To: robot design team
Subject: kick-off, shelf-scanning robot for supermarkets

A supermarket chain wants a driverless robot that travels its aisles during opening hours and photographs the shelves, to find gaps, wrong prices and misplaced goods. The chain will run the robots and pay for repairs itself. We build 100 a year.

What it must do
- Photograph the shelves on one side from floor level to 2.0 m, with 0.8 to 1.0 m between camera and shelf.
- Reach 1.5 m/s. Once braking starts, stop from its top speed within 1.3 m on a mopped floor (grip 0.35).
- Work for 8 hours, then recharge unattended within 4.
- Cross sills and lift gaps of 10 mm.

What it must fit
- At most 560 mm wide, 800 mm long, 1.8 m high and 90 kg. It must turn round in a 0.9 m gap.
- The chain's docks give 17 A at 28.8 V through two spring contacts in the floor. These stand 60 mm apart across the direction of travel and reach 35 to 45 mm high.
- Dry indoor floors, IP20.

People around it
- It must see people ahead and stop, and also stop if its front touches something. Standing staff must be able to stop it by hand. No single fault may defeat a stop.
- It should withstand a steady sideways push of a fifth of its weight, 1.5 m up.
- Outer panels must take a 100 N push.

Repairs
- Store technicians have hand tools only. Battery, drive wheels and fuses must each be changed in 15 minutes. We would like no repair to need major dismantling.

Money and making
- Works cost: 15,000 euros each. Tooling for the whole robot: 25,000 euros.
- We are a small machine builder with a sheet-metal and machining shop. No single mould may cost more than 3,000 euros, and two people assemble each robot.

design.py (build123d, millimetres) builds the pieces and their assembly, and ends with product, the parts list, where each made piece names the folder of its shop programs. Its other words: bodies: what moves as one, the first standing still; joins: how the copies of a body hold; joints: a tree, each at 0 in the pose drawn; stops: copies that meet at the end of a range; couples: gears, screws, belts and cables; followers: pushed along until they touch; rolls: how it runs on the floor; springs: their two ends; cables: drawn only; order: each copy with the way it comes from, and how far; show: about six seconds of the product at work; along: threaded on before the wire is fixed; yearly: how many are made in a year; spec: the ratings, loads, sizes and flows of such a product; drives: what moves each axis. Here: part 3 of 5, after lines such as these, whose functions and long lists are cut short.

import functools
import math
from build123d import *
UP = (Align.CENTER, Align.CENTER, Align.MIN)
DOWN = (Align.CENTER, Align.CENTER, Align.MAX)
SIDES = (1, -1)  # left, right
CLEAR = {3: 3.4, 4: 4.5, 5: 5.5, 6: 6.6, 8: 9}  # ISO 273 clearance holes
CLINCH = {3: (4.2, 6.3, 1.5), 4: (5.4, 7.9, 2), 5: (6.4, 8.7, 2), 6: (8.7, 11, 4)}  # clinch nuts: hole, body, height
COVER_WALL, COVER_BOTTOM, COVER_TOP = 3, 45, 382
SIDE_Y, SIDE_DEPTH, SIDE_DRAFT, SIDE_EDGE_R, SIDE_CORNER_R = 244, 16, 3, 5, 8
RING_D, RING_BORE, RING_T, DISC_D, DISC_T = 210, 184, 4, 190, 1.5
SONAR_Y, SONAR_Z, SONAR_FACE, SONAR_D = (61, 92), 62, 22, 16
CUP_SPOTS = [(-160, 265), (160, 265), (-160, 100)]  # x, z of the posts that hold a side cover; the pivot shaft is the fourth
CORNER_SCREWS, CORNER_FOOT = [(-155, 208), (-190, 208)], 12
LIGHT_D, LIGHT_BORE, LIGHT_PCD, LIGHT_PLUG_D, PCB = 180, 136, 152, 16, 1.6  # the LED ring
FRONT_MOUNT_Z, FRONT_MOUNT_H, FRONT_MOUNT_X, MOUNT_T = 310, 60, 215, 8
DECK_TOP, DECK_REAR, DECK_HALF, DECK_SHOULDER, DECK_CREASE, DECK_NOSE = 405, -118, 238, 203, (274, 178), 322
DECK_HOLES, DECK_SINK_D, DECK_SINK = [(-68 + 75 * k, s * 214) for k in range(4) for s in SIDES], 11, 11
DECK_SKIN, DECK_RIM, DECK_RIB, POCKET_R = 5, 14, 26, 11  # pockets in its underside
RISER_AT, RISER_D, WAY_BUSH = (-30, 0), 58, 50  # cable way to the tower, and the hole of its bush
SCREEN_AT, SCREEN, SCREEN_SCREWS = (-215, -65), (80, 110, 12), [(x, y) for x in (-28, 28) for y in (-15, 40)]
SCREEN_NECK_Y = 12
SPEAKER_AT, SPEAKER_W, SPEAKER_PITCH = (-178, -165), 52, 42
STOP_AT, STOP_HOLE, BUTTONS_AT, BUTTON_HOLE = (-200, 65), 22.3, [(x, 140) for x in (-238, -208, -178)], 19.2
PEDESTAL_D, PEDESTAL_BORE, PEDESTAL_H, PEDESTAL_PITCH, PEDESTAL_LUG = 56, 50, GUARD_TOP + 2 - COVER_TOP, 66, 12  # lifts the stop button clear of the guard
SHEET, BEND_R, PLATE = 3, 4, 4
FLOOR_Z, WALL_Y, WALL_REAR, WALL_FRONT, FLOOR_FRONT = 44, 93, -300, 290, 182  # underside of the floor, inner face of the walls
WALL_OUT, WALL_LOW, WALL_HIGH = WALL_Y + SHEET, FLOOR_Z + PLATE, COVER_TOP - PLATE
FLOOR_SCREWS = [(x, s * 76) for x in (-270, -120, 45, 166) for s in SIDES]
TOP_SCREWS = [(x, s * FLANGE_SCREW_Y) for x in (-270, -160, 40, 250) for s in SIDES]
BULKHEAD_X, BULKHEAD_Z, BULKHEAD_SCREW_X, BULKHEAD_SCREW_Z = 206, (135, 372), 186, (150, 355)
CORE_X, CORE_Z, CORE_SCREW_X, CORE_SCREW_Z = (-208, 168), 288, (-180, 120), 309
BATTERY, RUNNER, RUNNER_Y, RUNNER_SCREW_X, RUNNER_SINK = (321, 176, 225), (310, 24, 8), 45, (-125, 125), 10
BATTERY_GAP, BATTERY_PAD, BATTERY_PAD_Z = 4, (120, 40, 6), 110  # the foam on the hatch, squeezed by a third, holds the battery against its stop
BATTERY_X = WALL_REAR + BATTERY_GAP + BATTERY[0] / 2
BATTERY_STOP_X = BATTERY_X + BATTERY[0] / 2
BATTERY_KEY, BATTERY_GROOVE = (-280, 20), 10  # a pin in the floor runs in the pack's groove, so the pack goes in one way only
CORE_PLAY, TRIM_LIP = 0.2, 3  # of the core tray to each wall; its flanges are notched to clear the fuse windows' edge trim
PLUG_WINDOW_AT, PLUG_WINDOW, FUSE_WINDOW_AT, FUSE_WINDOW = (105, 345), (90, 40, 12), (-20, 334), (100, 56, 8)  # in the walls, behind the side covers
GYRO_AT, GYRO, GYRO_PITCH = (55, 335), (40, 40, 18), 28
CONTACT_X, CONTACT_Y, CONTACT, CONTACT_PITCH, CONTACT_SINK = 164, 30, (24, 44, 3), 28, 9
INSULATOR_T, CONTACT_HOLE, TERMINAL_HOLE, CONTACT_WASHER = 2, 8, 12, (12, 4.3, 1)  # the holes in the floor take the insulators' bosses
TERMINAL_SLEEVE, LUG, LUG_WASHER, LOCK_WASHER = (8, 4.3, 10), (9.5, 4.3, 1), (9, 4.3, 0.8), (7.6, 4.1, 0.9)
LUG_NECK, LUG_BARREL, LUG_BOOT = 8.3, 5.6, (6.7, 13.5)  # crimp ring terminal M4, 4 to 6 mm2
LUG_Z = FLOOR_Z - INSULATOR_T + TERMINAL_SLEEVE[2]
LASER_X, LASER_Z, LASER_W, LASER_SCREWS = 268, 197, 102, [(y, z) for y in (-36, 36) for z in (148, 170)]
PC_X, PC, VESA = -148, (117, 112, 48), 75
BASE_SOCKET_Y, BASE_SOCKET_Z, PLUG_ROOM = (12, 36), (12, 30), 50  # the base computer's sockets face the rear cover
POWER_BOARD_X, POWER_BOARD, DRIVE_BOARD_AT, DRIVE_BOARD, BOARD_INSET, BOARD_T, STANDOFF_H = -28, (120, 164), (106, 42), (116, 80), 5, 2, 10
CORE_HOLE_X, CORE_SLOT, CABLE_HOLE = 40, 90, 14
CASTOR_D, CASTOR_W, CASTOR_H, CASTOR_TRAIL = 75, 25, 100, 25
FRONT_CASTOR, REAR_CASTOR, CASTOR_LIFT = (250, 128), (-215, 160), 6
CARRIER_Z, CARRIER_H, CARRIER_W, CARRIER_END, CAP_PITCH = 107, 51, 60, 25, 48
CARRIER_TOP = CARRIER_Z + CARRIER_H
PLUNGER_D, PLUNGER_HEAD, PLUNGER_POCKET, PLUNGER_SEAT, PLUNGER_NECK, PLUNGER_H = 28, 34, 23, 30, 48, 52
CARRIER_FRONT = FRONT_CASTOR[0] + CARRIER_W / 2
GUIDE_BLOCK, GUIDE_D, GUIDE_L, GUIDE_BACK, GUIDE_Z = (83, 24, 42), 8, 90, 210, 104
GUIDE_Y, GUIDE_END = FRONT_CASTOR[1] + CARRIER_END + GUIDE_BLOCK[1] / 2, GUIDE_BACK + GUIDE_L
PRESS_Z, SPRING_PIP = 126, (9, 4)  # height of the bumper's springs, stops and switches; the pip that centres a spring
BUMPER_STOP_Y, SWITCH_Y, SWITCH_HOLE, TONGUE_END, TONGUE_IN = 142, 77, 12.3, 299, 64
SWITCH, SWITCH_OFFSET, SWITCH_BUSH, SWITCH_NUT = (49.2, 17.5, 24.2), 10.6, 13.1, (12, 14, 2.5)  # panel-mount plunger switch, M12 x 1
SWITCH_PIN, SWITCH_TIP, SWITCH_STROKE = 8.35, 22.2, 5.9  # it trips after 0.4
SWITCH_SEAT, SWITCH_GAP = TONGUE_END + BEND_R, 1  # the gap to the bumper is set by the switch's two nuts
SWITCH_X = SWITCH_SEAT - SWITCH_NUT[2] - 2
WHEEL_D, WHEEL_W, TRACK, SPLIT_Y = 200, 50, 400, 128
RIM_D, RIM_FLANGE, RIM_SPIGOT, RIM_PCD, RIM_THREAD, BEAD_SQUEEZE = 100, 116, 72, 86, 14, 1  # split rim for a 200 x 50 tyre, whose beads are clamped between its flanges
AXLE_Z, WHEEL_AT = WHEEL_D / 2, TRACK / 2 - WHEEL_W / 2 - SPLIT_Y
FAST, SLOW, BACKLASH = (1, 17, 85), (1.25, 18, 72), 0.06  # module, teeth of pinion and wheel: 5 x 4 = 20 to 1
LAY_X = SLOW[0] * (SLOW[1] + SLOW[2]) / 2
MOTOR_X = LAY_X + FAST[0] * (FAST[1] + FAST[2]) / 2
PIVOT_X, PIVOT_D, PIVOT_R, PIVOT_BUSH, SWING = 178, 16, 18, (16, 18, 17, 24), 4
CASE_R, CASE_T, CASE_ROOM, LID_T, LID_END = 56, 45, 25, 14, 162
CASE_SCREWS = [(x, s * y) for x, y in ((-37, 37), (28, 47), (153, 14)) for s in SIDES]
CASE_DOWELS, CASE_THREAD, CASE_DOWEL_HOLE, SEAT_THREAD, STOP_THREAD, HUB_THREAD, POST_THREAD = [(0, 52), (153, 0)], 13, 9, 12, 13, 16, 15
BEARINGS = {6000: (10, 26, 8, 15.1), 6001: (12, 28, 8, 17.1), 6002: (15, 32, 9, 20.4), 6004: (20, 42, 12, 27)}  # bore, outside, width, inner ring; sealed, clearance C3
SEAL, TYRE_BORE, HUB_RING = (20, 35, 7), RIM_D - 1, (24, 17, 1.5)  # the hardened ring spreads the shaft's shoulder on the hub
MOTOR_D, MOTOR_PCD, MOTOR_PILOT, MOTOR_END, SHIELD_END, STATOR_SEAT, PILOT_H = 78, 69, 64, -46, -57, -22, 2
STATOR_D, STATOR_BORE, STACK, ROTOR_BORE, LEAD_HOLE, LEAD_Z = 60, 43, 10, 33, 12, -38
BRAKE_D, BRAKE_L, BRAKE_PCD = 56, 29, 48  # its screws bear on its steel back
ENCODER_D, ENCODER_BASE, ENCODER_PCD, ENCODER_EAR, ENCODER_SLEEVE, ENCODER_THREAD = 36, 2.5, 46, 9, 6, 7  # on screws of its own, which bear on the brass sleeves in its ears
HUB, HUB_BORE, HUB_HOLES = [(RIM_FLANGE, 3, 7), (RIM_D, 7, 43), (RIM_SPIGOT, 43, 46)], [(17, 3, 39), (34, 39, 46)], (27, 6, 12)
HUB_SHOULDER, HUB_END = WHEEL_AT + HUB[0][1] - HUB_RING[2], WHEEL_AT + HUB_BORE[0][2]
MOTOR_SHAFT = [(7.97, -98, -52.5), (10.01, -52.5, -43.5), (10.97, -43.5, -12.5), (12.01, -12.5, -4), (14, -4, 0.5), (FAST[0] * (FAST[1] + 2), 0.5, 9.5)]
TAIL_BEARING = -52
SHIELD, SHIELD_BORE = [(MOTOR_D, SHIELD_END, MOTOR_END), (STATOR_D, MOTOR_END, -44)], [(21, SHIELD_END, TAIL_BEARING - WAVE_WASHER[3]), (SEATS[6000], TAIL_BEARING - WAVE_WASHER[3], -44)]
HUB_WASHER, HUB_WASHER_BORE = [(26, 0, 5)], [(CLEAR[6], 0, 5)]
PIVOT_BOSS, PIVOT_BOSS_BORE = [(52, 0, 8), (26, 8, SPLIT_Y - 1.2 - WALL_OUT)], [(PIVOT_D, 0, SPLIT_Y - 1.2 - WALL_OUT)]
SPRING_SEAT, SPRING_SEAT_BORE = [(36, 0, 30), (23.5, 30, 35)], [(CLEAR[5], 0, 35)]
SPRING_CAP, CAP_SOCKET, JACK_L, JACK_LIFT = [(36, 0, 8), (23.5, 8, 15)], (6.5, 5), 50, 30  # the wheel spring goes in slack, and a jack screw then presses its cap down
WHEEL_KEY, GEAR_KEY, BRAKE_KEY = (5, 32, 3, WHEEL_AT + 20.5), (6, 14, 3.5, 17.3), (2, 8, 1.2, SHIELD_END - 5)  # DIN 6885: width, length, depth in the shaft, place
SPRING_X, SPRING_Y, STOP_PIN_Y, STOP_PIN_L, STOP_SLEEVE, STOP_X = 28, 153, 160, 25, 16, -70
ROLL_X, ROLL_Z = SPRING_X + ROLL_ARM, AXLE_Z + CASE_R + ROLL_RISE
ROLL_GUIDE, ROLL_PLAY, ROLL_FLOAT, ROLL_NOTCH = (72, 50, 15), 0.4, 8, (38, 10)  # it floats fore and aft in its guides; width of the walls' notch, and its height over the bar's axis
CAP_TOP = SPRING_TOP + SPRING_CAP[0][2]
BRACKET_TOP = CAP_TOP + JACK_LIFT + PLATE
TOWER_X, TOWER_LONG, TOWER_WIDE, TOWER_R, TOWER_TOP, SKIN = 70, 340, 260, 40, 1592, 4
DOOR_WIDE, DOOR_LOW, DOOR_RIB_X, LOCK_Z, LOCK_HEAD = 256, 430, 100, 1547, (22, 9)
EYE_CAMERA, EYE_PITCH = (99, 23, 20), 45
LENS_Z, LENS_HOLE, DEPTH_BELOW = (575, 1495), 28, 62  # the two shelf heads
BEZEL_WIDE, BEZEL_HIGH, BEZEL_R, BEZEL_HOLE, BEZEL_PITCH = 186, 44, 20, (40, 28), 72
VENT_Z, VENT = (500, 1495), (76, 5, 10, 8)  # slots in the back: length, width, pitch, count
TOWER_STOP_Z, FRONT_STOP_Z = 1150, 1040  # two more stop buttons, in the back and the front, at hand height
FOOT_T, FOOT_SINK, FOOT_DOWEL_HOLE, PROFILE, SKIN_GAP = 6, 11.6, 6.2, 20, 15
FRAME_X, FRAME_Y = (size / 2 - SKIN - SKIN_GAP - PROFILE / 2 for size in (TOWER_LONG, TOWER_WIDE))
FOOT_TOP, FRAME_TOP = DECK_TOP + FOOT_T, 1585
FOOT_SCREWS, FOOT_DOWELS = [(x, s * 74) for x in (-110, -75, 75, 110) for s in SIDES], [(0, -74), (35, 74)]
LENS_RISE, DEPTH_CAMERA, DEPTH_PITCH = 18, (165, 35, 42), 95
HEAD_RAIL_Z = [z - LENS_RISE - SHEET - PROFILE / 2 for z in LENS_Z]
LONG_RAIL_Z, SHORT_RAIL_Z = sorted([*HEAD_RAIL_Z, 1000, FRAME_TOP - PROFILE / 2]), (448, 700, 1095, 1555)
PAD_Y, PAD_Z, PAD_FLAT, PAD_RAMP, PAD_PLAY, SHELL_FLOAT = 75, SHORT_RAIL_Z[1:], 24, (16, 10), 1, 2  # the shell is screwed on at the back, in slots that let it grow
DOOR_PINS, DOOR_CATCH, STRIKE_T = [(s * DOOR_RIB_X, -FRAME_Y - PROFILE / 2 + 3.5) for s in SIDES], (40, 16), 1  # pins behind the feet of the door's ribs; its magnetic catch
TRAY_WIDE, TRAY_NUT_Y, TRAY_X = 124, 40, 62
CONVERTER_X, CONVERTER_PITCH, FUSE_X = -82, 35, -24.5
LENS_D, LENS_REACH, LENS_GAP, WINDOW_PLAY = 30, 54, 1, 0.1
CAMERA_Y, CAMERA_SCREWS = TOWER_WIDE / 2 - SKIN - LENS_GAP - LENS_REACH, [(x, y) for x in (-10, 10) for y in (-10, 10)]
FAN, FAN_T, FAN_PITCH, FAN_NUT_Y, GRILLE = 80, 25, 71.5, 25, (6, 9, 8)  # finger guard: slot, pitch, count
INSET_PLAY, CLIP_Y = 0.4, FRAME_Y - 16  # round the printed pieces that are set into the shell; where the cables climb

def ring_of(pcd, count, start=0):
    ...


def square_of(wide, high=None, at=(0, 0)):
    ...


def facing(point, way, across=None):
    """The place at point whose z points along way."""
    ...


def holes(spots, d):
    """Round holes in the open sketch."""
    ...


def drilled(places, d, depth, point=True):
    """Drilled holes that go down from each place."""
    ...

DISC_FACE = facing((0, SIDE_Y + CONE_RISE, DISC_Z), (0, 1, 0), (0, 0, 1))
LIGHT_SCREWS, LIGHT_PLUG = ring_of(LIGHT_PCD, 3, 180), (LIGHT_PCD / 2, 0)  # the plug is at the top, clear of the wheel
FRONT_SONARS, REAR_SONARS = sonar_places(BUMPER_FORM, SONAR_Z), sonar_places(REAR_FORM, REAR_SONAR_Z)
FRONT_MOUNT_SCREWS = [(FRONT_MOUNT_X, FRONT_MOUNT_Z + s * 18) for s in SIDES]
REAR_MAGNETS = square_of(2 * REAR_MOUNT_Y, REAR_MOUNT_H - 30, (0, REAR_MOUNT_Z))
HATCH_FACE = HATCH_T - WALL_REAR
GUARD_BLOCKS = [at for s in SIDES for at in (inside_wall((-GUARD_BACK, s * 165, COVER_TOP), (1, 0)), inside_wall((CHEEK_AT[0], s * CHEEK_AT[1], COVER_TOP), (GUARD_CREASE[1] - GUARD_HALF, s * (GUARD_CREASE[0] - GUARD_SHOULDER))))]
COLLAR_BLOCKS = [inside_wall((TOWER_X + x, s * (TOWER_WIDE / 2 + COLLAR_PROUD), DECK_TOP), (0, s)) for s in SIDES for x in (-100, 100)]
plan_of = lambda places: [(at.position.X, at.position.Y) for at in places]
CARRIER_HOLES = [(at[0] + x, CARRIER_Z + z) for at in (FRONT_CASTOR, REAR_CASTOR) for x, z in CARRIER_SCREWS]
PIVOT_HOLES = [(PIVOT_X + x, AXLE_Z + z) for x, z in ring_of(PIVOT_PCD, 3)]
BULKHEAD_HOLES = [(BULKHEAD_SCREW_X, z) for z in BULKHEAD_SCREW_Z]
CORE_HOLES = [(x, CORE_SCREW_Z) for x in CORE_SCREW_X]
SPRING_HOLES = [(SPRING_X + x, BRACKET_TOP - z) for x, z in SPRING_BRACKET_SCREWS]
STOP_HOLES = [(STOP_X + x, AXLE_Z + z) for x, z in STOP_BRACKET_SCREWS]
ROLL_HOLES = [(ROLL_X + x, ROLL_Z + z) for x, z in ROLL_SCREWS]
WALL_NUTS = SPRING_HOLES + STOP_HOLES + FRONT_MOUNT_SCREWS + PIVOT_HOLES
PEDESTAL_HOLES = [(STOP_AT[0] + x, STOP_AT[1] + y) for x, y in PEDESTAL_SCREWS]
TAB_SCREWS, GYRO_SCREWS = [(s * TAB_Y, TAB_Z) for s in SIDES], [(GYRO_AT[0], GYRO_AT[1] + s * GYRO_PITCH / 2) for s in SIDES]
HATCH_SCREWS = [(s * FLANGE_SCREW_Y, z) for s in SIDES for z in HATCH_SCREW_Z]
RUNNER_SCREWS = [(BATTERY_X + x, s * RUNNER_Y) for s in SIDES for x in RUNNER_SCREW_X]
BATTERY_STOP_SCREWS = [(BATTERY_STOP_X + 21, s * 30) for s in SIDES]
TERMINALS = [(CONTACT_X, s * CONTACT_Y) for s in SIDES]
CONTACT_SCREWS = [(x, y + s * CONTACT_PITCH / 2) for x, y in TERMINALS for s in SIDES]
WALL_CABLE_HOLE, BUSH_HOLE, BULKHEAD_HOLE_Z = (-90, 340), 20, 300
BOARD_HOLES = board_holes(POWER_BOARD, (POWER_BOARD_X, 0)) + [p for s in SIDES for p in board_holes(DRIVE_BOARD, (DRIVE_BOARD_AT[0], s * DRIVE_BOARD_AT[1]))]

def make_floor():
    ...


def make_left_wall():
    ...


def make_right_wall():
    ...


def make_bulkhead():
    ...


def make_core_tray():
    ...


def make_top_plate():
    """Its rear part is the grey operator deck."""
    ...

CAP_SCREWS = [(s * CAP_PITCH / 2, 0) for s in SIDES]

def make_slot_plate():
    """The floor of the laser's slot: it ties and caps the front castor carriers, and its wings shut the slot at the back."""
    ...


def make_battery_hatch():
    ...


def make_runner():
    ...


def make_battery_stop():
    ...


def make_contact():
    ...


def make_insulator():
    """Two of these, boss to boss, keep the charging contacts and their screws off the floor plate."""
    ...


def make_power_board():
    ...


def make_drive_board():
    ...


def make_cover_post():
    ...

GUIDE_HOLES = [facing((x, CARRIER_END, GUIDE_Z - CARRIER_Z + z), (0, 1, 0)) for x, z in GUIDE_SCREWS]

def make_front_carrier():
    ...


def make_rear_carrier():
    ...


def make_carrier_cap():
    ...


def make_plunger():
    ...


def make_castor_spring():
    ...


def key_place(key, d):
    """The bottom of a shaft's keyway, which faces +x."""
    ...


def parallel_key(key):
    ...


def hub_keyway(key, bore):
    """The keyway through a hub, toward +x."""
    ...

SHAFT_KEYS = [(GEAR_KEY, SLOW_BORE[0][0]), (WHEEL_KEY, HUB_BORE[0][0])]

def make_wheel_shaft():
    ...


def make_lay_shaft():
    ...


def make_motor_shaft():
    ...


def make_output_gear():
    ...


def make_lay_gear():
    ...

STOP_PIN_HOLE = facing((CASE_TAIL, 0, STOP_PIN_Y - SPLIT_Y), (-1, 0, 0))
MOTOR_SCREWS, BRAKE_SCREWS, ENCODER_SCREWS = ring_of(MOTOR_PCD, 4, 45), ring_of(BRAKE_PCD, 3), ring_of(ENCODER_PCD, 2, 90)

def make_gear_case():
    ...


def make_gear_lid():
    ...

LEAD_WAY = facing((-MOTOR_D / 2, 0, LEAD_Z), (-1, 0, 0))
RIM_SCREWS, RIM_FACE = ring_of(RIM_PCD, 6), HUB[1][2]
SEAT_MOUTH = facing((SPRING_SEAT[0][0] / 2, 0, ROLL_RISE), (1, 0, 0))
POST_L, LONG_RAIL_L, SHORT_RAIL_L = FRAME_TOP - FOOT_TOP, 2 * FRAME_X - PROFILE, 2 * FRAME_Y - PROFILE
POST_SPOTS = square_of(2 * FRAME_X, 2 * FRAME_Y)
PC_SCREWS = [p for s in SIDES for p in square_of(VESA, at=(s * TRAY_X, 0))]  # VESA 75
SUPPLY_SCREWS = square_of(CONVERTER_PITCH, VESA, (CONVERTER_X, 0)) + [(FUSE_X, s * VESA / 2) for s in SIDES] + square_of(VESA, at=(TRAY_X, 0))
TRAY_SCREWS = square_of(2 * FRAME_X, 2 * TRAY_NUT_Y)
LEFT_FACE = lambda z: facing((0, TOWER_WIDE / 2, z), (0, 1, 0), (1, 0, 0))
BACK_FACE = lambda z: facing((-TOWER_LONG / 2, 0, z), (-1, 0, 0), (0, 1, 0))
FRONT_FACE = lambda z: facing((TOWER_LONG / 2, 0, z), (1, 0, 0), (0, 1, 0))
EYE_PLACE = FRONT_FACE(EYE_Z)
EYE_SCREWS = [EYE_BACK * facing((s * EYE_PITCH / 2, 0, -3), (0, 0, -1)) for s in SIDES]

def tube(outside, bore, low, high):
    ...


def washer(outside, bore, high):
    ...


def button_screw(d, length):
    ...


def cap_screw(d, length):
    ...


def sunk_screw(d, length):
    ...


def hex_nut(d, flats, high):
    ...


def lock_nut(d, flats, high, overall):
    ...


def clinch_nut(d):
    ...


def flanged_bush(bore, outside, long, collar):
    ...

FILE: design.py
def snap_bush(hole, panel):
    r = hole / 2
    with BuildPart() as bush:
        with BuildSketch(Plane.XZ):
            Polygon((r - 1.2, 1.5), (r + 2, 1.5), (r + 2, 0), (r - 0.1, 0), (r - 0.1, -panel - 0.1), (r + 0.5, -panel - 0.1), (r - 0.5, -panel - 6), (r - 1.2, -panel - 6), align=None)
        revolve()
        with PolarLocations(r, round(hole / 5)):
            Box(4, 1.5, panel + 7, align=DOWN, mode=Mode.SUBTRACT)
    return bush.part


def make_slot_trim():
    """Its lower lip is left off."""
    with BuildPart() as trim:
        for grow, high in ((2, 1), (0, -SHEET)):
            with BuildSketch():
                SlotOverall(CORE_SLOT + 2 * grow, CABLE_HOLE + 2 * grow, rotation=90)
                SlotOverall(CORE_SLOT - 2, CABLE_HOLE - 2, rotation=90, mode=Mode.SUBTRACT)
            extrude(amount=high)
    return trim.part


def make_window_trim():
    """Its inner lip is left off."""
    wide, high, r = FUSE_WINDOW
    with BuildPart() as trim:
        for grow, deep in ((TRIM_LIP, 1), (0, -SHEET)):
            with BuildSketch():
                RectangleRounded(wide + 2 * grow, high + 2 * grow, r + grow)
                RectangleRounded(wide - 2, high - 2, r - 1, mode=Mode.SUBTRACT)
            extrude(amount=deep)
    return trim.part


def make_cable_lug():
    """The wire leaves along +x. Its insulating boot is drawn as one with it."""
    with BuildPart() as lug:
        with BuildSketch():
            Circle(LUG[0] / 2)
            Rectangle(LUG_NECK + 1, LUG_BARREL - 1, align=(Align.MIN, Align.CENTER))
            Circle(LUG[1] / 2, mode=Mode.SUBTRACT)
        extrude(amount=LUG[2])
        add(facing((LUG_NECK, 0, LUG_BARREL / 2), (1, 0, 0)) * tube(LUG_BOOT[0], LUG_BARREL, 0, LUG_BOOT[1]))
    return lug.part


def make_cable_clip():
    with BuildPart() as clip:
        with BuildSketch(Plane.YZ):
            with Locations((0, 9)):
                Rectangle(10, 18)
                Rectangle(7, 15, mode=Mode.SUBTRACT)
            with Locations((0, 18)):
                Rectangle(2, 4, mode=Mode.SUBTRACT)
        extrude(amount=8, both=True)
    return clip.part


def make_battery_pad():
    with BuildPart() as pad:
        Box(*BATTERY_PAD, align=UP)
    return pad.part


def make_door_catch():
    with BuildPart() as catch:
        Box(*DOOR_CATCH, SKIN_GAP - STRIKE_T - 1, align=UP)
        with GridLocations(0, 7, 1, 2):
            Box(24, 1.5, SKIN_GAP - STRIKE_T, align=UP)  # poles
    return catch.part


def make_door_strike():
    with BuildPart() as strike:
        with BuildSketch():
            RectangleRounded(*DOOR_CATCH, 2)
        extrude(amount=STRIKE_T)
    return strike.part


def make_gyroscope():
    return cased(GYRO, 3, [(0, s * GYRO_PITCH / 2) for s in SIDES])


def make_tyre():
    """Its beads are drawn free, wider than the rim that squeezes them."""
    bead = HUB[1][1] - BEAD_SQUEEZE
    half = [(TYRE_BORE / 2, bead), (RIM_FLANGE / 2 + 0.5, bead), (RIM_FLANGE / 2 + 8, 0), (WHEEL_D / 2, 0)]
    with BuildPart() as tyre:
        with BuildSketch(Plane.XZ) as section:
            Polygon(*half, *[(r, WHEEL_W - z) for r, z in half[::-1]], align=None)
            fillet(section.vertices().group_by(Axis.X)[-1], 14)
        revolve()
    return tyre.part


def make_stator():
    """The 60 x 10 frame wound for 24 V: half the turns and twice the current of the 48 V winding. Its stack's outboard face lies on z = 0."""
    with BuildPart() as stator:
        add(tube(STATOR_D, STATOR_BORE, -STACK, 0))
        with PolarLocations(STATOR_BORE / 2, 18):
            Box(2.4, 1.2, STACK, align=DOWN, mode=Mode.SUBTRACT)
        add([tube(STATOR_D - 3.6, STATOR_BORE + 2.6, low, low + 4.5) for low in (0, -STACK - 4.5)])
        add(tube(STATOR_D - 5, STATOR_BORE + 1, -STACK - 5.7, -STACK - 4.5))
    return stator.part


def make_rotor():
    with BuildPart() as rotor:
        add(tube(STATOR_BORE - 1.2, ROTOR_BORE, -STACK - 2, 2))
        with PolarLocations(STATOR_BORE / 2 - 0.6, 20):
            Box(4, 0.5, 40, mode=Mode.SUBTRACT)
    return rotor.part


def make_brake():
    with BuildPart() as brake:
        add(tube(BRAKE_D, 15, -BRAKE_L, -5.1))
        with Locations(*BRAKE_SCREWS):
            Cylinder(2.75, 6, align=DOWN)
            Hole(1.6)
        add(drilled([facing((x, y, -BRAKE_L), (0, 0, -1)) for x, y in ENCODER_SCREWS], 3, ENCODER_THREAD, False), mode=Mode.SUBTRACT)
    return brake.part


def make_brake_disc():
    """Hub and disc as one; the disc floats on its hub."""
    with BuildPart() as disc:
        add([tube(40.5, 8, -5.05, -0.05), tube(14, 8, -10, -5.05)])
        add(hub_keyway(BRAKE_KEY, 8), mode=Mode.SUBTRACT)
    return disc.part


def make_encoder():
    with BuildPart() as encoder:
        with BuildSketch():
            SlotCenterToCenter(ENCODER_PCD, ENCODER_EAR, rotation=90)
        extrude(amount=-ENCODER_BASE)
        add(tube(ENCODER_D, 0, -16, 0))
        with Locations((-16, 0, -9)):
            Box(16, 16, 9)  # keyed five-pole socket
        add([tube(28, 0, -13.5, -2), tube(13, 0, -2, 0)], mode=Mode.SUBTRACT)
        with Locations(*ENCODER_SCREWS):
            Hole(ENCODER_SLEEVE / 2)
    return encoder.part


def make_encoder_disc():
    return tube(12, 8, -11, -3) + tube(26, 8, -4, -3)


def make_castor_head():
    with BuildPart() as head:
        add([tube(44, 0, -5, 0), tube(12, 0, -9.9, 25), tube(17, 0, -9.9, -7.9)])
        chamfer(head.edges().sort_by(Axis.Z)[-1], 1)
    return head.part


CASTOR_AXLE = facing((CASTOR_TRAIL, 0, CASTOR_D / 2 - CASTOR_H), (0, 1, 0))


def make_castor_fork():
    with BuildPart() as fork:
        with BuildSketch(Plane.XY.offset(-7.7)):
            Circle(22)
            Rectangle(31, 34)
            Circle(6.1, mode=Mode.SUBTRACT)
        extrude(amount=2.5)
        axle = CASTOR_D / 2 - CASTOR_H
        with BuildSketch(Plane.XZ.offset(14.5), Plane.XZ.offset(-17)):
            Polygon((-15.5, -7), (CASTOR_TRAIL - 9, axle - 5), (CASTOR_TRAIL + 10, axle + 2), (15.5, -7), align=None)
            with Locations((CASTOR_TRAIL, axle)):
                Circle(10.5)
        extrude(amount=2.5)
        add([CASTOR_AXLE * tube(8, 0, -17, 17), CASTOR_AXLE * tube(13, 0, 17, 20), CASTOR_AXLE * tube(13, 0, -20, -17)])
    return fork.part


def make_castor_wheel():
    with BuildPart() as wheel:
        add(tube(CASTOR_D, 55, -CASTOR_W / 2, CASTOR_W / 2))
        fillet(wheel.edges().filter_by(GeomType.CIRCLE).group_by(SortBy.RADIUS)[-1], 6)
        add([tube(56, 8.2, -6, 6), tube(18, 8.2, -14.3, 14.3)])
    return wheel.part


def cased(size, r, threads=(), d=4, deep=8):
    """A boxed unit that stands on z = 0, with tapped holes in its underside."""
    with BuildPart() as unit:
        with BuildSketch():
            RectangleRounded(size[0], size[1], r)
        extrude(amount=size[2])
        chamfer(unit.faces().sort_by(Axis.Z)[-1].edges(), 1)
        if threads:
            add(drilled([facing((x, y, 0), (0, 0, -1)) for x, y in threads], d, deep, False), mode=Mode.SUBTRACT)
    return unit.part


def socketed(unit, sockets):
    """The unit with its plug sockets: the middle of each mouth, and its size."""
    with BuildPart() as piece:
        add(unit)
        for at, size in sockets:
            with Locations(at):
                Box(*size, mode=Mode.SUBTRACT)
    return piece.part


def make_battery():
    long, wide, high = BATTERY
    sockets, grip = ((-long / 2, 0, high), (70, 70, 60)), ((-long / 2, 0, high - 70), (50, 110, 30))  # both behind the hatch
    return socketed(cased(BATTERY, 8), [sockets, grip, ((0, BATTERY_KEY[1], 0), (long, BATTERY_GROOVE, 2 * BATTERY_GROOVE))])


def make_computer():
    return socketed(cased(PC, 8, square_of(VESA)), [((x, s * PC[1] / 2, 20), (14, 20, 12)) for x in (-35, -12, 12, 35) for s in SIDES])


def make_base_computer():
    return socketed(cased((PC[1], PC[0], PC[2]), 8, square_of(VESA)), [((-PC[1] / 2, s * y, z), (20, 14, 12)) for y in BASE_SOCKET_Y for z in BASE_SOCKET_Z for s in SIDES])


def make_router():
    return socketed(cased((*PC[:2], 30), 6, square_of(VESA)), [((x, -PC[1] / 2, 14), (14, 20, 12)) for x in (-40, -20, 0, 20, 40)])


def make_converter():
    with BuildPart() as converter:
        add(cased((62, 110, 32), 3, square_of(CONVERTER_PITCH, VESA)))
        with Locations((0, 0, 32)):
            with GridLocations(8, 0, 7, 1):
                Box(4, 110, 16, mode=Mode.SUBTRACT)  # cooling fins
    return converter.part


def make_fuse_block():
    with BuildPart() as block:
        add(cased((36, 100, 18), 3, [(0, s * VESA / 2) for s in SIDES]))
        with Locations((0, 0, 18)):
            with GridLocations(0, 14, 1, 6):
                Box(19, 5, 12, align=UP)  # blade fuses
    return block.part


def make_screen():
    """Its socket stands in a neck that reaches through the panel."""
    neck = Pos(0, SCREEN_NECK_Y) * tube(CABLE_HOLE - 1, 0, -PLATE - 2, 0)
    return socketed(cased(SCREEN, 6, SCREEN_SCREWS) + neck, [((0, 0, SCREEN[2]), (56, 74, 1)), ((0, SCREEN_NECK_Y, -PLATE - 2), (9, 4, 12))])


def make_speaker():
    with BuildPart() as speaker:
        with BuildSketch():
            RectangleRounded(SPEAKER_W, SPEAKER_W, 6)
            holes(square_of(SPEAKER_PITCH), CLEAR[3])
        extrude(amount=2)
        with Locations((0, 0, 2)):
            Cone(23, 15, 12, align=UP)
        add(tube(32, 0, 14, 25))
        Cone(21, 6, 8, align=UP, mode=Mode.SUBTRACT)
    return speaker.part


LASER_BACK = BULKHEAD_X - LASER_X


def make_laser():
    """The scan plane is z = 0, the mirror's axis z."""
    with BuildPart() as laser:
        with BuildSketch(Plane.XY.offset(-116)):
            Circle(LASER_W / 2)
            Rectangle(-LASER_BACK, LASER_W, align=(Align.MAX, Align.CENTER))
        extrude(amount=98)
        with Locations((0, 0, -18)):
            Cone(36, 46, 40, align=UP)
        add(tube(94, 0, 22, 36))
        with Locations((LASER_BACK, 0, -18)):
            Box(30, 56, 54, align=(Align.MIN, Align.CENTER, Align.MIN))
        add(drilled([facing((LASER_BACK, y, z - LASER_Z), (-1, 0, 0)) for y, z in LASER_SCREWS], 5, 11, False), mode=Mode.SUBTRACT)
    return laser.part


def make_sonar():
    with BuildPart() as sonar:
        with BuildSketch():
            RectangleRounded(SONAR_FACE, SONAR_FACE, 2.5)
        extrude(amount=1)
        add(tube(SONAR_D - 0.2, 0, -13, 0))
        with PolarLocations(SONAR_D / 2, 2, 90):
            Box(5, 5, 13, align=DOWN, mode=Mode.SUBTRACT)
        with BuildSketch(Plane.YZ):  # two springy arms, whose barbs catch behind the cover
            r, catch = SONAR_D / 2, -COVER_WALL - 0.3
            arm = [(r - 3, -13), (r - 0.3, -13), (r - 0.3, -8), (r + 0.5, catch), (r - 0.3, catch), (r - 0.3, -1), (r - 1.2, -1), (r - 1.2, -12), (r - 3, -12)]
            Polygon(*arm, align=None)
            mirror(about=Plane.YZ)
        extrude(amount=1.5, both=True)
    return sonar.part


SWITCH_TERMINALS = [(SWITCH_OFFSET + x, 0) for x in (-20, 20, 0)]  # common, normally closed, normally open


def make_bumper_switch():
    """Its body hangs from z = 0; the threaded bush and the plunger point along z."""
    long, wide, high = SWITCH
    with BuildPart() as switch:
        with BuildSketch():
            with Locations((SWITCH_OFFSET, 0)):
                RectangleRounded(long, wide, 3)
        extrude(amount=-high)
        add([tube(SWITCH_NUT[0], SWITCH_PIN + 0.1, 0, SWITCH_BUSH)] + [Pos(x, y, -high) * tube(7, 0, -3, 0) for x, y in SWITCH_TERMINALS])
    return switch.part


def make_switch_plunger():
    with BuildPart() as plunger:
        add(tube(SWITCH_PIN, 0, SWITCH_STROKE, SWITCH_TIP))
        fillet(plunger.edges().sort_by(Axis.Z)[-1], 2)
    return plunger.part


def make_stop_body():
    with BuildPart() as body:
        Cylinder(14.75, 11, align=UP)
        fillet(body.edges().group_by(Axis.Z)[-1], 1.2)
        Cylinder(11, 13, align=DOWN)
        with Locations((0, 0, 11)):
            Cylinder(9.17, 12, mode=Mode.SUBTRACT)
    return body.part


def make_stop_head():
    with BuildPart() as head:
        add(tube(40, 0, 20, 39))
        fillet(head.edges().group_by(Axis.Z)[-1], 9.5)
        fillet(head.edges().group_by(Axis.Z)[0], 1.5)
        add(tube(18.04, 0, 10.2, 36.2))
        with BuildSketch(Plane.XY.offset(39)):  # arrows that show the way to turn
            for a in (0, 120, 240):
                SlotArc(CenterArc((0, 0), 7.6, a, 60), 1.4)
                with Locations(Location(ring_of(15.2, 1, a)[0], a + 30)):
                    RegularPolygon(2.8, 3)
        extrude(amount=-0.7, mode=Mode.SUBTRACT)
    return head.part


def make_stop_nut():
    with BuildPart() as nut:
        add(tube(29, 22, -8, -2))
        with PolarLocations(14.5, 12):
            Cylinder(1.45, 20, mode=Mode.SUBTRACT)
    return nut.part


def make_stop_contacts():
    with BuildPart() as contacts:
        with BuildSketch(Plane.XY.offset(-13)):
            RectangleRounded(29.5, 29.5, 2)
        extrude(amount=-6)
        with Locations(*[(s * 5, 0, -19) for s in SIDES]):
            Box(9.7, 38, 28, align=DOWN)
        with Locations(*[(x, y, -39) for x, y in square_of(10, 38)]):
            Box(4.5, 12, 4.5, mode=Mode.SUBTRACT)
        for at in [Pos(x, y, -47) for x, y in square_of(10, 28)]:  # sunk terminal screws
            add(at * tube(6.5, 0, -3, 3), mode=Mode.SUBTRACT)
            add(at * tube(5.5, 0, 1, 3.4))
            with Locations(at * Pos(0, 0, 1)):
                Box(5.5, 1, 1.6, mode=Mode.SUBTRACT)
    return contacts.part


BUTTON_TABS = 4.75


def make_button():
    with BuildPart() as body:
        Cylinder(11, 2, align=UP)
        chamfer(body.edges().sort_by(Axis.Z)[-1], 0.8)
        add([tube(19, 0, -16, 0), tube(17, 0, -30, 0)])
        with Locations(*[(x, 0, -35) for x in (-BUTTON_TABS, 0, BUTTON_TABS)]):  # solder tabs
            with Locations((0, 0, 1.5)):
                Box(0.5, 2.8, 7)
            Cylinder(0.6, 1, rotation=(0, 90, 0), mode=Mode.SUBTRACT)
        add(tube(14.7, 0, -3.1, 5.9), mode=Mode.SUBTRACT)
    return body.part


def make_button_cap():
    with BuildPart() as cap:
        add(tube(14.5, 0, -0.5, 2.3))
        fillet(cap.edges().sort_by(Axis.Z)[-1], 0.25)
    return cap.part


def make_button_nut():
    with BuildPart() as nut:
        with BuildSketch(Plane.XY.offset(-2)):
            RegularPolygon(11, 6, major_radius=False)
            Circle(9.54, mode=Mode.SUBTRACT)
        extrude(amount=-3)
    return nut.part


LOCK_GRIP, LOCK_BARREL = TOWER_WIDE / 2 - FRAME_Y + PROFILE / 2, 30


def make_lock_barrel():
    with BuildPart() as barrel:
        add(tube(19, 0, -LOCK_BARREL, 0))
        Box(16, 20, 80, mode=Mode.INTERSECT)
        add(tube(LOCK_HEAD[0], 0, 0, LOCK_HEAD[1]))
        fillet(barrel.edges().sort_by(Axis.Z)[-1], 2)
        Hole(6.55)
    return barrel.part


def make_lock_plug():
    with BuildPart() as plug:
        add(tube(13, 0, -LOCK_GRIP, LOCK_HEAD[1]))
        add(tube(15, 0, -LOCK_GRIP, -LOCK_BARREL - 0.1))
        with BuildSketch(Plane.XY.offset(-LOCK_GRIP)):
            with Locations((0, 11)):
                SlotCenterToCenter(22, 15, rotation=90)
        extrude(amount=-2)
        with Locations((0, 0, LOCK_HEAD[1])):
            Box(2.3, 7.8, 30, mode=Mode.SUBTRACT)
    return plug.part


def make_colour_camera():
    """Stands on z = 0 and looks along +y; C-mount lens."""
    with BuildPart() as camera:
        add(cased((32, 36, 2 * LENS_RISE - 2), 2, CAMERA_SCREWS, 3, 6))
        add([facing((0, 0, LENS_RISE), (0, 1, 0)) * tube(*step) for step in ((25.4, 0, 18, 22), (LENS_D, 0, 22, LENS_REACH - 1), (LENS_D, 25, 22, LENS_REACH))])
    return socketed(camera.part, [((0, -18, LENS_RISE), (13, 14, 6))])


def make_depth_camera():
    """Hangs from z = 0 and looks along +y."""
    wide, deep, high = DEPTH_CAMERA
    with BuildPart() as camera:
        with BuildSketch(Plane.XZ.offset(13)):
            with Locations((0, -high / 2)):
                RectangleRounded(wide, high, 10)
        extrude(amount=-deep)
        add(drilled([facing((s * BEZEL_PITCH / 2, deep - 13, -high / 2), (0, 1, 0)) for s in SIDES], 18, 1, False), mode=Mode.SUBTRACT)
        add(drilled([Pos(s * DEPTH_PITCH / 2, 0) for s in SIDES], 4, 9, False), mode=Mode.SUBTRACT)
    return socketed(camera.part, [((0, -13, -high / 2), (13, 14, 6))])


def make_eye_camera():
    with BuildPart() as camera:
        with BuildSketch():
            SlotOverall(*EYE_CAMERA[:2])
        extrude(amount=EYE_CAMERA[2])
        add(drilled([Pos(x, 0, EYE_CAMERA[2]) for x in (-35, -20, 0, 20)], 9, 0.5, False), mode=Mode.SUBTRACT)
        add(drilled([facing((s * EYE_PITCH / 2, 0, 0), (0, 0, -1)) for s in SIDES], 3, 6, False), mode=Mode.SUBTRACT)
    return camera.part

def make_fan_frame():
    with BuildPart() as frame:
        with BuildSketch():
            RectangleRounded(FAN, FAN, 4)
            Circle(38.2, mode=Mode.SUBTRACT)
            holes(square_of(FAN_PITCH), 4.3)
        extrude(amount=FAN_T)
        with PolarLocations(0, 2):
            Box(FAN - 2, 4, 3, align=UP)
        add([tube(35, 0, 0, 3), tube(8, 0, 3, 18)])
    return frame.part


def make_fan_rotor():
    with BuildPart() as rotor:
        add(tube(35, 0, 3.2, FAN_T - 2))
        with Locations((0, 0, FAN_T / 2 + 1)):
            with PolarLocations(26.5, 7):
                Box(19.5, 20, 1.2, rotation=(45, 0, 0))
        add(tube(8.1, 0, 3.2, 18.1), mode=Mode.SUBTRACT)
    return rotor.part


# ======== Where the copies stand

def on_walls(spots, y, way=1):
    """Places on both walls at |y|, with z pointing outward (way 1) or inward (-1)."""
    return [facing((x, s * y, z), (0, s * way, 0), (1, 0, 0)) for s in SIDES for x, z in spots]


def level(spots, z, way=1, x0=0):
    return [facing((x0 + x, y, z), (0, 0, way), (1, 0, 0)) for x, y in spots]


def within(frames, places):
    return [frame * at for frame in frames for at in places]


HERE, HALF_TURN, TOWER = Location(), Rot(0, 0, 180), Pos(TOWER_X, 0, 0)
UNITS = on_walls([(0, AXLE_Z)], SPLIT_Y)
in_units = lambda x, z, way=1, spots=((0, 0),): within(UNITS, level(spots, z, way, x))
CASTORS = [(x, s * y) for x, y in (FRONT_CASTOR, REAR_CASTOR) for s in SIDES]
CARRIERS = [Location((x, y, CARRIER_Z), (0, 0, 0 if y > 0 else 180)) for x, y in CASTORS]
DISCS = [DISC_FACE, HALF_TURN * DISC_FACE]
CUPS = on_walls(CUP_SPOTS + [(PIVOT_X, AXLE_Z)], SIDE_Y - COVER_WALL, -1)
SPRING_BRACKETS = [facing((SPRING_X, s * WALL_OUT, BRACKET_TOP), (0, 0, -1), (0, s, 0)) for s in SIDES]
SPRING_SPOTS, STOPS = [(SPRING_X, s * SPRING_Y) for s in SIDES], [Pos(*STOP_AT, COVER_TOP + PEDESTAL_H), TOWER * BACK_FACE(TOWER_STOP_Z), TOWER * FRONT_FACE(FRONT_STOP_Z)]
at_switches = lambda *xs: [facing((x, s * SWITCH_Y, PRESS_Z), (1, 0, 0), (0, 0, -1)) for s in SIDES for x in xs]
on_bulkhead = lambda spots, x, way=1: [facing((x, y, z), (way, 0, 0), (0, 1, 0)) for y, z in spots]
along_guides = lambda x, z, way=1: [facing((x, s * GUIDE_Y, z), (way, 0, 0)) for s in SIDES]
over_lugs = lambda *stack: level(TERMINALS, LUG_Z + sum(high for _, _, high in stack))
long_rail = lambda s, z: facing((TOWER_X - LONG_RAIL_L / 2, s * FRAME_Y, z), (1, 0, 0), (0, 0, 1))
TRAY_Z = [z + PROFILE / 2 for z in SHORT_RAIL_Z[:2]]
HEAD_Z = [z + PROFILE / 2 for z in HEAD_RAIL_Z]
pads = lambda end: [facing((TOWER_X + end * (TOWER_LONG / 2 - SKIN), s * PAD_Y + end * SKIN_GAP / 2, z), (0, -end, 0), (0, 0, 1)) for z in PAD_Z for s in SIDES]
SHELL_SCREWS = [TOWER * BACK_FACE(z) * Pos(s * PAD_Y, 0) for z in PAD_Z for s in SIDES]
FAN_PLATE = facing((TOWER_X - FRAME_X + PROFILE / 2, 0, VENT_Z[1]), (1, 0, 0), (0, 1, 0))
FAN_NUTS = level([(s * FAN_NUT_Y, SHORT_RAIL_Z[-1] - VENT_Z[1]) for s in SIDES], 0)
DOOR = facing((TOWER_X, -TOWER_WIDE / 2, 0), (0, -1, 0), (1, 0, 0))
LOCK, EYE = DOOR * Pos(0, LOCK_Z), TOWER * EYE_PLACE
BOARD_Z = CORE_Z + STANDOFF_H

PLACES = {
    # chassis
    "Floor nut": level(FLOOR_SCREWS, FLOOR_Z, -1), "Floor screw": level(FLOOR_SCREWS, WALL_LOW + SHEET),
    "Runner": level([(BATTERY_X, s * RUNNER_Y) for s in SIDES], WALL_LOW), "Runner screw": level(RUNNER_SCREWS, WALL_LOW + RUNNER[2] - 0.5),
    "Battery stop screw": level(BATTERY_STOP_SCREWS, WALL_LOW + PLATE), "Battery pad": on_bulkhead([(0, BATTERY_PAD_Z)], WALL_REAR),
    "Insulator": level([(CONTACT_X, 0)], FLOOR_Z) + level([(CONTACT_X, 0)], WALL_LOW, -1),
    "Contact": level(TERMINALS, FLOOR_Z - INSULATOR_T, -1), "Contact screw": level(CONTACT_SCREWS, FLOOR_Z - INSULATOR_T - CONTACT[2], -1),
    "Contact washer": level(CONTACT_SCREWS, WALL_LOW + INSULATOR_T), "Contact nut": level(CONTACT_SCREWS, WALL_LOW + INSULATOR_T + CONTACT_WASHER[2]),
    "Terminal screw": level(TERMINALS, FLOOR_Z - INSULATOR_T - CONTACT[2], -1), "Terminal sleeve": level(TERMINALS, FLOOR_Z - INSULATOR_T), "Cable lug": within(over_lugs(), [HALF_TURN]),
    "Lug washer": over_lugs(LUG), "Lock washer": over_lugs(LUG, LUG_WASHER), "Terminal nut": over_lugs(LUG, LUG_WASHER, LOCK_WASHER),
    "Wall nut": on_walls(WALL_NUTS, WALL_Y, -1), "Window trim": on_walls([FUSE_WINDOW_AT], WALL_OUT),
    "Top nut": level(sorted(TOP_SCREWS, key=lambda p: -p[1]), WALL_HIGH - SHEET, -1), "Top screw": level(TOP_SCREWS, COVER_TOP),
    "Hatch nut": [facing((WALL_REAR + SHEET, y, z), (1, 0, 0)) for y, z in HATCH_SCREWS], "Hatch screw": [facing((-HATCH_FACE, y, z), (-1, 0, 0)) for y, z in HATCH_SCREWS],
    "Bulkhead nut": on_walls(BULKHEAD_HOLES, WALL_Y - SHEET, -1) + on_bulkhead(TAB_SCREWS, BULKHEAD_X - SHEET, -1), "Bulkhead screw": on_walls(BULKHEAD_HOLES, WALL_OUT),
    "Tab screw": on_bulkhead(TAB_SCREWS, BULKHEAD_X + SHEET), "Gyroscope": on_bulkhead([GYRO_AT], BULKHEAD_X), "Bulkhead bush": on_bulkhead([(0, BULKHEAD_HOLE_Z)], BULKHEAD_X),
    "Core nut": on_walls(CORE_HOLES, WALL_Y - CORE_PLAY - SHEET, -1), "Core screw": on_walls(CORE_HOLES, WALL_OUT),
    "Standoff": level(BOARD_HOLES, CORE_Z), "Board screw": level(BOARD_HOLES, BOARD_Z + BOARD_T),
    "Drive board": level([(DRIVE_BOARD_AT[0], s * DRIVE_BOARD_AT[1]) for s in SIDES], BOARD_Z),
    "Computer": level([(s * TRAY_X, 0) for s in SIDES], TRAY_Z[0] + SHEET, 1, TOWER_X),
    "Unit screw": level(square_of(VESA), CORE_Z, -1, PC_X) + level(PC_SCREWS, TRAY_Z[0], -1, TOWER_X) + level(SUPPLY_SCREWS, TRAY_Z[1], -1, TOWER_X)
    + on_bulkhead(GYRO_SCREWS, BULKHEAD_X - SHEET, -1),
    "Laser screw": [facing((BULKHEAD_X - SHEET, y, z), (-1, 0, 0)) for y, z in LASER_SCREWS],
    "Cable bush": on_walls([WALL_CABLE_HOLE], WALL_OUT), "Cover post": on_walls(CUP_SPOTS, WALL_OUT), "Post screw": on_walls(CUP_SPOTS, WALL_Y, -1),
    # castors
    "Front carrier": CARRIERS[:2], "Rear carrier": CARRIERS[2:], "Carrier screw": on_walls(CARRIER_HOLES, WALL_Y, -1),
    "Carrier cap": level(CASTORS[2:], CARRIER_TOP), "Cap screw": within(CARRIERS, level(CAP_SCREWS, CARRIER_H + SHEET)),
    "Plunger": level(CASTORS, CASTOR_H), "Castor spring": level(CASTORS, CASTOR_H + PLUNGER_SEAT),
    # drive units
    "Gear case": UNITS, "Case screw": in_units(0, -LID_T, -1, CASE_SCREWS), "Case dowel": in_units(0, -8, 1, CASE_DOWELS),
    "Pivot bush": within(UNITS, level([(PIVOT_X, 0)], 0, -1) + level([(PIVOT_X, 0)], CASE_T)),
    "Gear key": within(UNITS, [key_place(*SHAFT_KEYS[0])]), "Wheel key": within(UNITS, [key_place(*SHAFT_KEYS[1])]),
    "Brake key": within(in_units(MOTOR_X, 0), [key_place(BRAKE_KEY, MOTOR_SHAFT[0][0])]),
    "Lay shaft": within(in_units(LAY_X, 0), [Rot(0, 0, 180 / SLOW[1])]), "Lay gear": in_units(LAY_X, 0), "Motor shaft": in_units(MOTOR_X, 0),
    "Wheel bearing": in_units(0, CASE_ROOM), "Lid bearing": in_units(0, -BEARINGS[6002][2]), "Motor bearing": in_units(MOTOR_X, PILOT_H - LID_T),
    "Small bearing": within(UNITS, [Pos(LAY_X, 0, CASE_ROOM), Pos(LAY_X, 0, -BEARINGS[6000][2]), Pos(MOTOR_X, 0, TAIL_BEARING)]), "Wave washer": in_units(MOTOR_X, SHIELD_BORE[1][1]),
    "Shaft seal": in_units(0, CASE_T, -1), "Stator": in_units(MOTOR_X, STATOR_SEAT), "Motor screw": in_units(MOTOR_X, SHIELD_END, -1, MOTOR_SCREWS),
    "Brake": in_units(MOTOR_X, SHIELD_END), "Encoder": in_units(MOTOR_X, SHIELD_END - BRAKE_L), "Brake screw": in_units(MOTOR_X, SHIELD_END - BRAKE_L, -1, BRAKE_SCREWS),
    "Encoder sleeve": in_units(MOTOR_X, SHIELD_END - BRAKE_L, -1, ENCODER_SCREWS), "Encoder screw": in_units(MOTOR_X, SHIELD_END - BRAKE_L - ENCODER_BASE, -1, ENCODER_SCREWS),
    "Wheel hub": in_units(0, WHEEL_AT), "Hub ring": in_units(0, HUB_SHOULDER), "Hub washer": in_units(0, HUB_END), "Hub screw": in_units(0, HUB_END + HUB_WASHER[0][2]),
    "Rim ring": in_units(0, WHEEL_AT + RIM_FACE), "Rim screw": in_units(0, WHEEL_AT + RIM_FACE + PLATE, 1, RIM_SCREWS),
    "Stop pin": within(UNITS, [STOP_PIN_HOLE]), "Lead sleeve": within(in_units(MOTOR_X, 0), [LEAD_WAY]),
    "Spring seat": [facing((x, y, AXLE_Z + CASE_R), (0, 0, 1), (0, -y, 0)) for x, y in SPRING_SPOTS],
    "Roll guide": [facing((ROLL_X, s * (WALL_Y - ROLL_GUIDE[2] / 2), ROLL_Z), (0, -1, 0), (1, 0, 0)) for s in SIDES],
    "Roll screw": on_walls(ROLL_HOLES, WALL_Y - ROLL_GUIDE[2], -1), "Roll nut": on_walls(ROLL_HOLES, WALL_OUT),
    "Wheel spring": level(SPRING_SPOTS, AXLE_Z + CASE_R + SPRING_SEAT[0][2]), "Spring cap": level(SPRING_SPOTS, CAP_TOP, -1),
    "Jack screw": level(SPRING_SPOTS, CAP_TOP - CAP_SOCKET[1] - 0.5 + JACK_L), "Jack nut": level(SPRING_SPOTS, BRACKET_TOP),
    "Spring bracket": SPRING_BRACKETS, "Stop fork": [facing((STOP_X, s * WALL_OUT, AXLE_Z), (-1, 0, 0), (0, s, 0)) for s in SIDES],
    "Bracket screw": on_walls(SPRING_HOLES, WALL_OUT + PLATE), "Fork screw": on_walls(STOP_HOLES, WALL_OUT + PLATE),
    "Pivot boss": on_walls([(PIVOT_X, AXLE_Z)], WALL_OUT), "Boss screw": on_walls(PIVOT_HOLES, WALL_OUT + PIVOT_BOSS[0][2]), "Shaft collar": [facing((PIVOT_X, s * (SPLIT_Y + CASE_T + 1.1), AXLE_Z), (0, s, 0), (0, 0, 1)) for s in SIDES],
    # bumper and covers
    "Guide block": [Pos(FRONT_CASTOR[0], s * GUIDE_Y, GUIDE_Z) for s in SIDES], "Guide screw": within(CARRIERS[:2], within(GUIDE_HOLES, [Pos(0, 0, GUIDE_BLOCK[1])])),
    "Guide rod": along_guides(GUIDE_END, GUIDE_Z, -1), "Bumper spring": along_guides(CARRIER_FRONT, PRESS_Z),
    "Bumper switch": at_switches(SWITCH_X), "Switch nut": at_switches(SWITCH_SEAT - SWITCH_NUT[2], SWITCH_SEAT + SHEET),
    "Sonar": FRONT_SONARS + within([HALF_TURN], REAR_SONARS), "Mount screw": on_walls(FRONT_MOUNT_SCREWS, WALL_OUT + MOUNT_T),
    "Magnet cup": CUPS, "Magnet": within(CUPS, [Pos(0, 0, 2)]) + [facing((-HATCH_FACE, y, z), (-1, 0, 0)) for y, z in REAR_MAGNETS],
    "Light ring": DISCS, "Light disc": within(DISCS, [Pos(0, 0, RING_T)]),
    "Light screw": within(DISCS, level(LIGHT_SCREWS, PCB)), "Light nut": within(DISCS, level(LIGHT_SCREWS, -COVER_WALL, -1)),
    # deck and operator panel
    "Deck nut": level(DECK_HOLES, WALL_HIGH, -1), "Deck screw": level(DECK_HOLES, DECK_TOP - DECK_SINK), "Deck dowel": level(FOOT_DOWELS, FOOT_TOP - 20, 1, TOWER_X),
    "Screw block": GUARD_BLOCKS + COLLAR_BLOCKS,
    "Block screw": level(plan_of(GUARD_BLOCKS), WALL_HIGH, -1) + level(plan_of(COLLAR_BLOCKS), DECK_TOP - DECK_SKIN, -1) + level([(x, s * y) for s in SIDES for x, y in CORNER_SCREWS], COVER_TOP),
    "Screen screw": level([(SCREEN_AT[0] + x, SCREEN_AT[1] + y) for x, y in SCREEN_SCREWS], WALL_HIGH, -1), "Speaker screw": level(square_of(SPEAKER_PITCH, at=SPEAKER_AT), WALL_HIGH - 2, -1),
    "Stop button": STOPS, "Stop nut": within(STOPS, [Pos(0, 0, -2)]), "Pedestal screw": level(PEDESTAL_HOLES, WALL_HIGH, -1),
    "Button": level(BUTTONS_AT, COVER_TOP), "Button cap": level(BUTTONS_AT, COVER_TOP), "Button nut": level(BUTTONS_AT, WALL_HIGH + 2),
    # tower
    "Foot screw": level(FOOT_SCREWS, FOOT_TOP, 1, TOWER_X), "Post": level(POST_SPOTS, FOOT_TOP, 1, TOWER_X), "Heel screw": level(POST_SPOTS, DECK_TOP + 0.2, -1, TOWER_X),
    "Long rail": [long_rail(s, z) for z in LONG_RAIL_Z for s in SIDES if s < 0 or z not in HEAD_RAIL_Z], "Head rail": [long_rail(1, z) for z in HEAD_RAIL_Z],
    "Short rail": [facing((TOWER_X + e * FRAME_X, -SHORT_RAIL_L / 2, z), (0, 1, 0), (0, 0, 1)) for z in SHORT_RAIL_Z for e in SIDES],
    "Rail screw": [facing((TOWER_X + e * (FRAME_X + PROFILE / 2), s * FRAME_Y, z), (e, 0, 0)) for z in LONG_RAIL_Z for e in SIDES for s in SIDES]
    + [facing((TOWER_X + e * FRAME_X, s * (FRAME_Y + PROFILE / 2), z), (0, s, 0)) for z in SHORT_RAIL_Z for e in SIDES for s in SIDES],
    "Tray": [Pos(TOWER_X, 0, z) for z in TRAY_Z],
    "Slot nut": [at for z in TRAY_Z for at in level(TRAY_SCREWS[::-1], z, 1, TOWER_X)] + within([FAN_PLATE], [at * Rot(0, 0, 90) for at in FAN_NUTS]),
    "Head plate": [Pos(TOWER_X, 0, z) for z in HEAD_Z], "Colour camera": [Pos(TOWER_X, CAMERA_Y, z + SHEET) for z in HEAD_Z],
    "Camera screw": [at for z in HEAD_Z for at in level([(x, CAMERA_Y + y) for x, y in CAMERA_SCREWS], z, -1, TOWER_X)],
    "Depth camera": [Pos(TOWER_X, FRAME_Y, z - PROFILE) for z in HEAD_Z],
    "Head screw": [at for z in HEAD_Z for at in level([(s * DEPTH_PITCH / 2, FRAME_Y) for s in SIDES], z + SHEET, 1, TOWER_X)],
    "Fan screw": within([FAN_PLATE], level(square_of(FAN_PITCH), -FAN_T, -1)), "Fan nut": within([FAN_PLATE], level(square_of(FAN_PITCH), SHEET)),
    "Cable clip": [facing((TOWER_X + e * (FRAME_X - PROFILE / 2), s * CLIP_Y, SHORT_RAIL_Z[k]), (-e, 0, 0), (0, 0, 1)) for e, s, k in ((1, 1, 1), (1, 1, 2), (-1, 1, 2), (-1, -1, 1), (-1, -1, 2))],
    "Shell pad": pads(-1), "Shell guide": pads(1), "Pad screw": SHELL_SCREWS, "Shell nut": within(SHELL_SCREWS, [Pos(0, 0, -SKIN - SKIN_GAP) * Rot(0, 0, 90)]),
    "Door pin": level(DOOR_PINS, DECK_TOP, 1, TOWER_X),
    "Bezel": [TOWER * LEFT_FACE(z - DEPTH_BELOW) for z in LENS_Z], "Window": [TOWER * LEFT_FACE(z) * Pos(0, 0, -SKIN) for z in LENS_Z],
    "Eye screw": within([EYE], EYE_SCREWS), "Door rib": [DOOR * Pos(s * DOOR_RIB_X, FOOT_TOP, -SKIN - SKIN_GAP) for s in SIDES],
}
PLACES["Tray screw"] = within(PLACES["Slot nut"], [Pos(0, 0, SHEET)])
PLACES["Seat screw"] = within(PLACES["Spring seat"], [Pos(0, 0, SPRING_SEAT[1][2])])
PLACES["Roll bush"] = within(PLACES["Spring seat"], [SEAT_MOUTH])


def placed(where, piece):
    return [at * piece for at in PLACES[where]]


if __name__ == "__main__":
    assembly = Compound(children=[
        HERE * make_floor(),  # Floor-1
        HERE * make_left_wall(),  # Left wall-1
        HERE * make_right_wall(),  # Right wall-1
        HERE * make_bulkhead(),  # Bulkhead-1
        HERE * make_core_tray(),  # Core tray-1
        HERE * make_slot_plate(),  # Slot plate-1
        HERE * make_top_plate(),  # Top plate-1
        facing((-HATCH_FACE, 0, 0), (1, 0, 0), (0, 1, 0)) * make_battery_hatch(),  # Battery hatch-1
        *placed("Floor nut", clinch_nut(5)),  # Floor nut
        *placed("Floor screw", button_screw(5, 10)),  # Floor screw
        *placed("Wall nut", clinch_nut(5)),  # Wall nut
        *placed("Top nut", clinch_nut(5)),  # Top nut
        *placed("Top screw", button_screw(5, 10)),  # Top screw
        *placed("Hatch nut", clinch_nut(5)),  # Hatch nut
        *placed("Hatch screw", button_screw(5, 8)),  # Hatch screw
        *placed("Bulkhead nut", clinch_nut(5)),  # Bulkhead nut
        *placed("Bulkhead screw", button_screw(5, 10)),  # Bulkhead screw
        *placed("Tab screw", button_screw(5, 10)),  # Tab screw
        *placed("Bulkhead bush", snap_bush(WAY_BUSH, SHEET)),  # Bulkhead bush
        *placed("Gyroscope", make_gyroscope()),  # Gyroscope
        Pos(CORE_HOLE_X, 0, CORE_Z + SHEET) * make_slot_trim(),  # Slot trim-1
        *placed("Core nut", clinch_nut(5)),  # Core nut
        *placed("Core screw", button_screw(5, 10)),  # Core screw
        *placed("Runner", make_runner()),  # Runner
        *placed("Runner screw", sunk_screw(4, 12)),  # Runner screw
        *placed("Battery pad", make_battery_pad()),  # Battery pad
        Pos(BATTERY_STOP_X, 0, WALL_LOW) * make_battery_stop(),  # Battery stop-1
        *placed("Battery stop screw", button_screw(4, 8)),  # Battery stop screw
        Pos(*BATTERY_KEY, FLOOR_Z) * tube(6, 0, 0, 20),  # Battery key-1
        Pos(BATTERY_X, 0, WALL_LOW + RUNNER[2]) * make_battery(),  # Battery-1
        *placed("Insulator", make_insulator()),  # Insulator
        *placed("Contact", make_contact()),  # Contact
        *placed("Contact screw", sunk_screw(4, 20)),  # Contact screw
        *placed("Contact washer", washer(*CONTACT_WASHER)),  # Contact washer
        *placed("Contact nut", lock_nut(4, 7, 3.2, 5)),  # Contact nut
        *placed("Terminal screw", sunk_screw(4, 20)),  # Terminal screw
        *placed("Terminal sleeve", washer(*TERMINAL_SLEEVE)),  # Terminal sleeve
        *placed("Cable lug", make_cable_lug()),  # Cable lug
        *placed("Lug washer", washer(*LUG_WASHER)),  # Lug washer
        *placed("Lock washer", washer(*LOCK_WASHER)),  # Lock washer
        *placed("Terminal nut", hex_nut(4, 7, 3.2)),  # Terminal nut
        *placed("Standoff", tube(CLINCH[3][0], 3, 0, STANDOFF_H)),  # Standoff
        *placed("Board screw", button_screw(3, 6)),  # Board screw
        Pos(POWER_BOARD_X, 0, BOARD_Z) * make_power_board(),  # Power board-1
        *placed("Drive board", make_drive_board()),  # Drive board
        Pos(PC_X, 0, CORE_Z + SHEET) * make_base_computer(),  # Base computer-1
        *placed("Computer", make_computer()),  # Computer
        *placed("Unit screw", button_screw(4, 8)),  # Unit screw
        Pos(LASER_X, 0, LASER_Z) * make_laser(),  # Laser-1
        *placed("Laser screw", button_screw(5, 12)),  # Laser screw
        *placed("Cable bush", snap_bush(BUSH_HOLE, SHEET)),  # Cable bush
        *placed("Window trim", make_window_trim()),  # Window trim
        *placed("Cover post", make_cover_post()),  # Cover post
        *placed("Post screw", button_screw(6, 16)),  # Post screw
        *placed("Front carrier", make_front_carrier()),  # Front carrier
        *placed("Rear carrier", make_rear_carrier()),  # Rear carrier
        *placed("Carrier screw", button_screw(6, 16)),  # Carrier screw
        *placed("Carrier cap", make_carrier_cap()),  # Carrier cap
        *placed("Cap screw", button_screw(5, 12)),  # Cap screw
        *placed("Plunger", make_plunger()),  # Plunger
        *placed("Castor spring", make_castor_spring()),  # Castor spring
        *placed("Plunger", make_castor_head()),  # Castor head
        *placed("Plunger", make_castor_fork()),  # Castor fork
        *placed("Plunger", CASTOR_AXLE * make_castor_wheel()),  # Castor wheel
        *placed("Gear case", make_gear_case()),  # Gear case
        *placed("Gear case", make_gear_lid()),  # Gear lid
        *placed("Case screw", cap_screw(4, 25)),  # Case screw
        *placed("Case dowel", tube(4, 0, 0, 16)),  # Case dowel
        *placed("Pivot bush", flanged_bush(*PIVOT_BUSH)),  # Pivot bush
        *placed("Gear case", make_wheel_shaft()),  # Wheel shaft
        *placed("Gear case", make_output_gear()),  # Output gear
        *placed("Gear key", parallel_key(GEAR_KEY)),  # Gear key
        *placed("Wheel key", parallel_key(WHEEL_KEY)),  # Wheel key
        *placed("Lay shaft", make_lay_shaft()),  # Lay shaft
        *placed("Lay gear", make_lay_gear()),  # Lay gear
        *placed("Motor shaft", make_motor_shaft()),  # Motor shaft
        *placed("Brake key", parallel_key(BRAKE_KEY)),  # Brake key
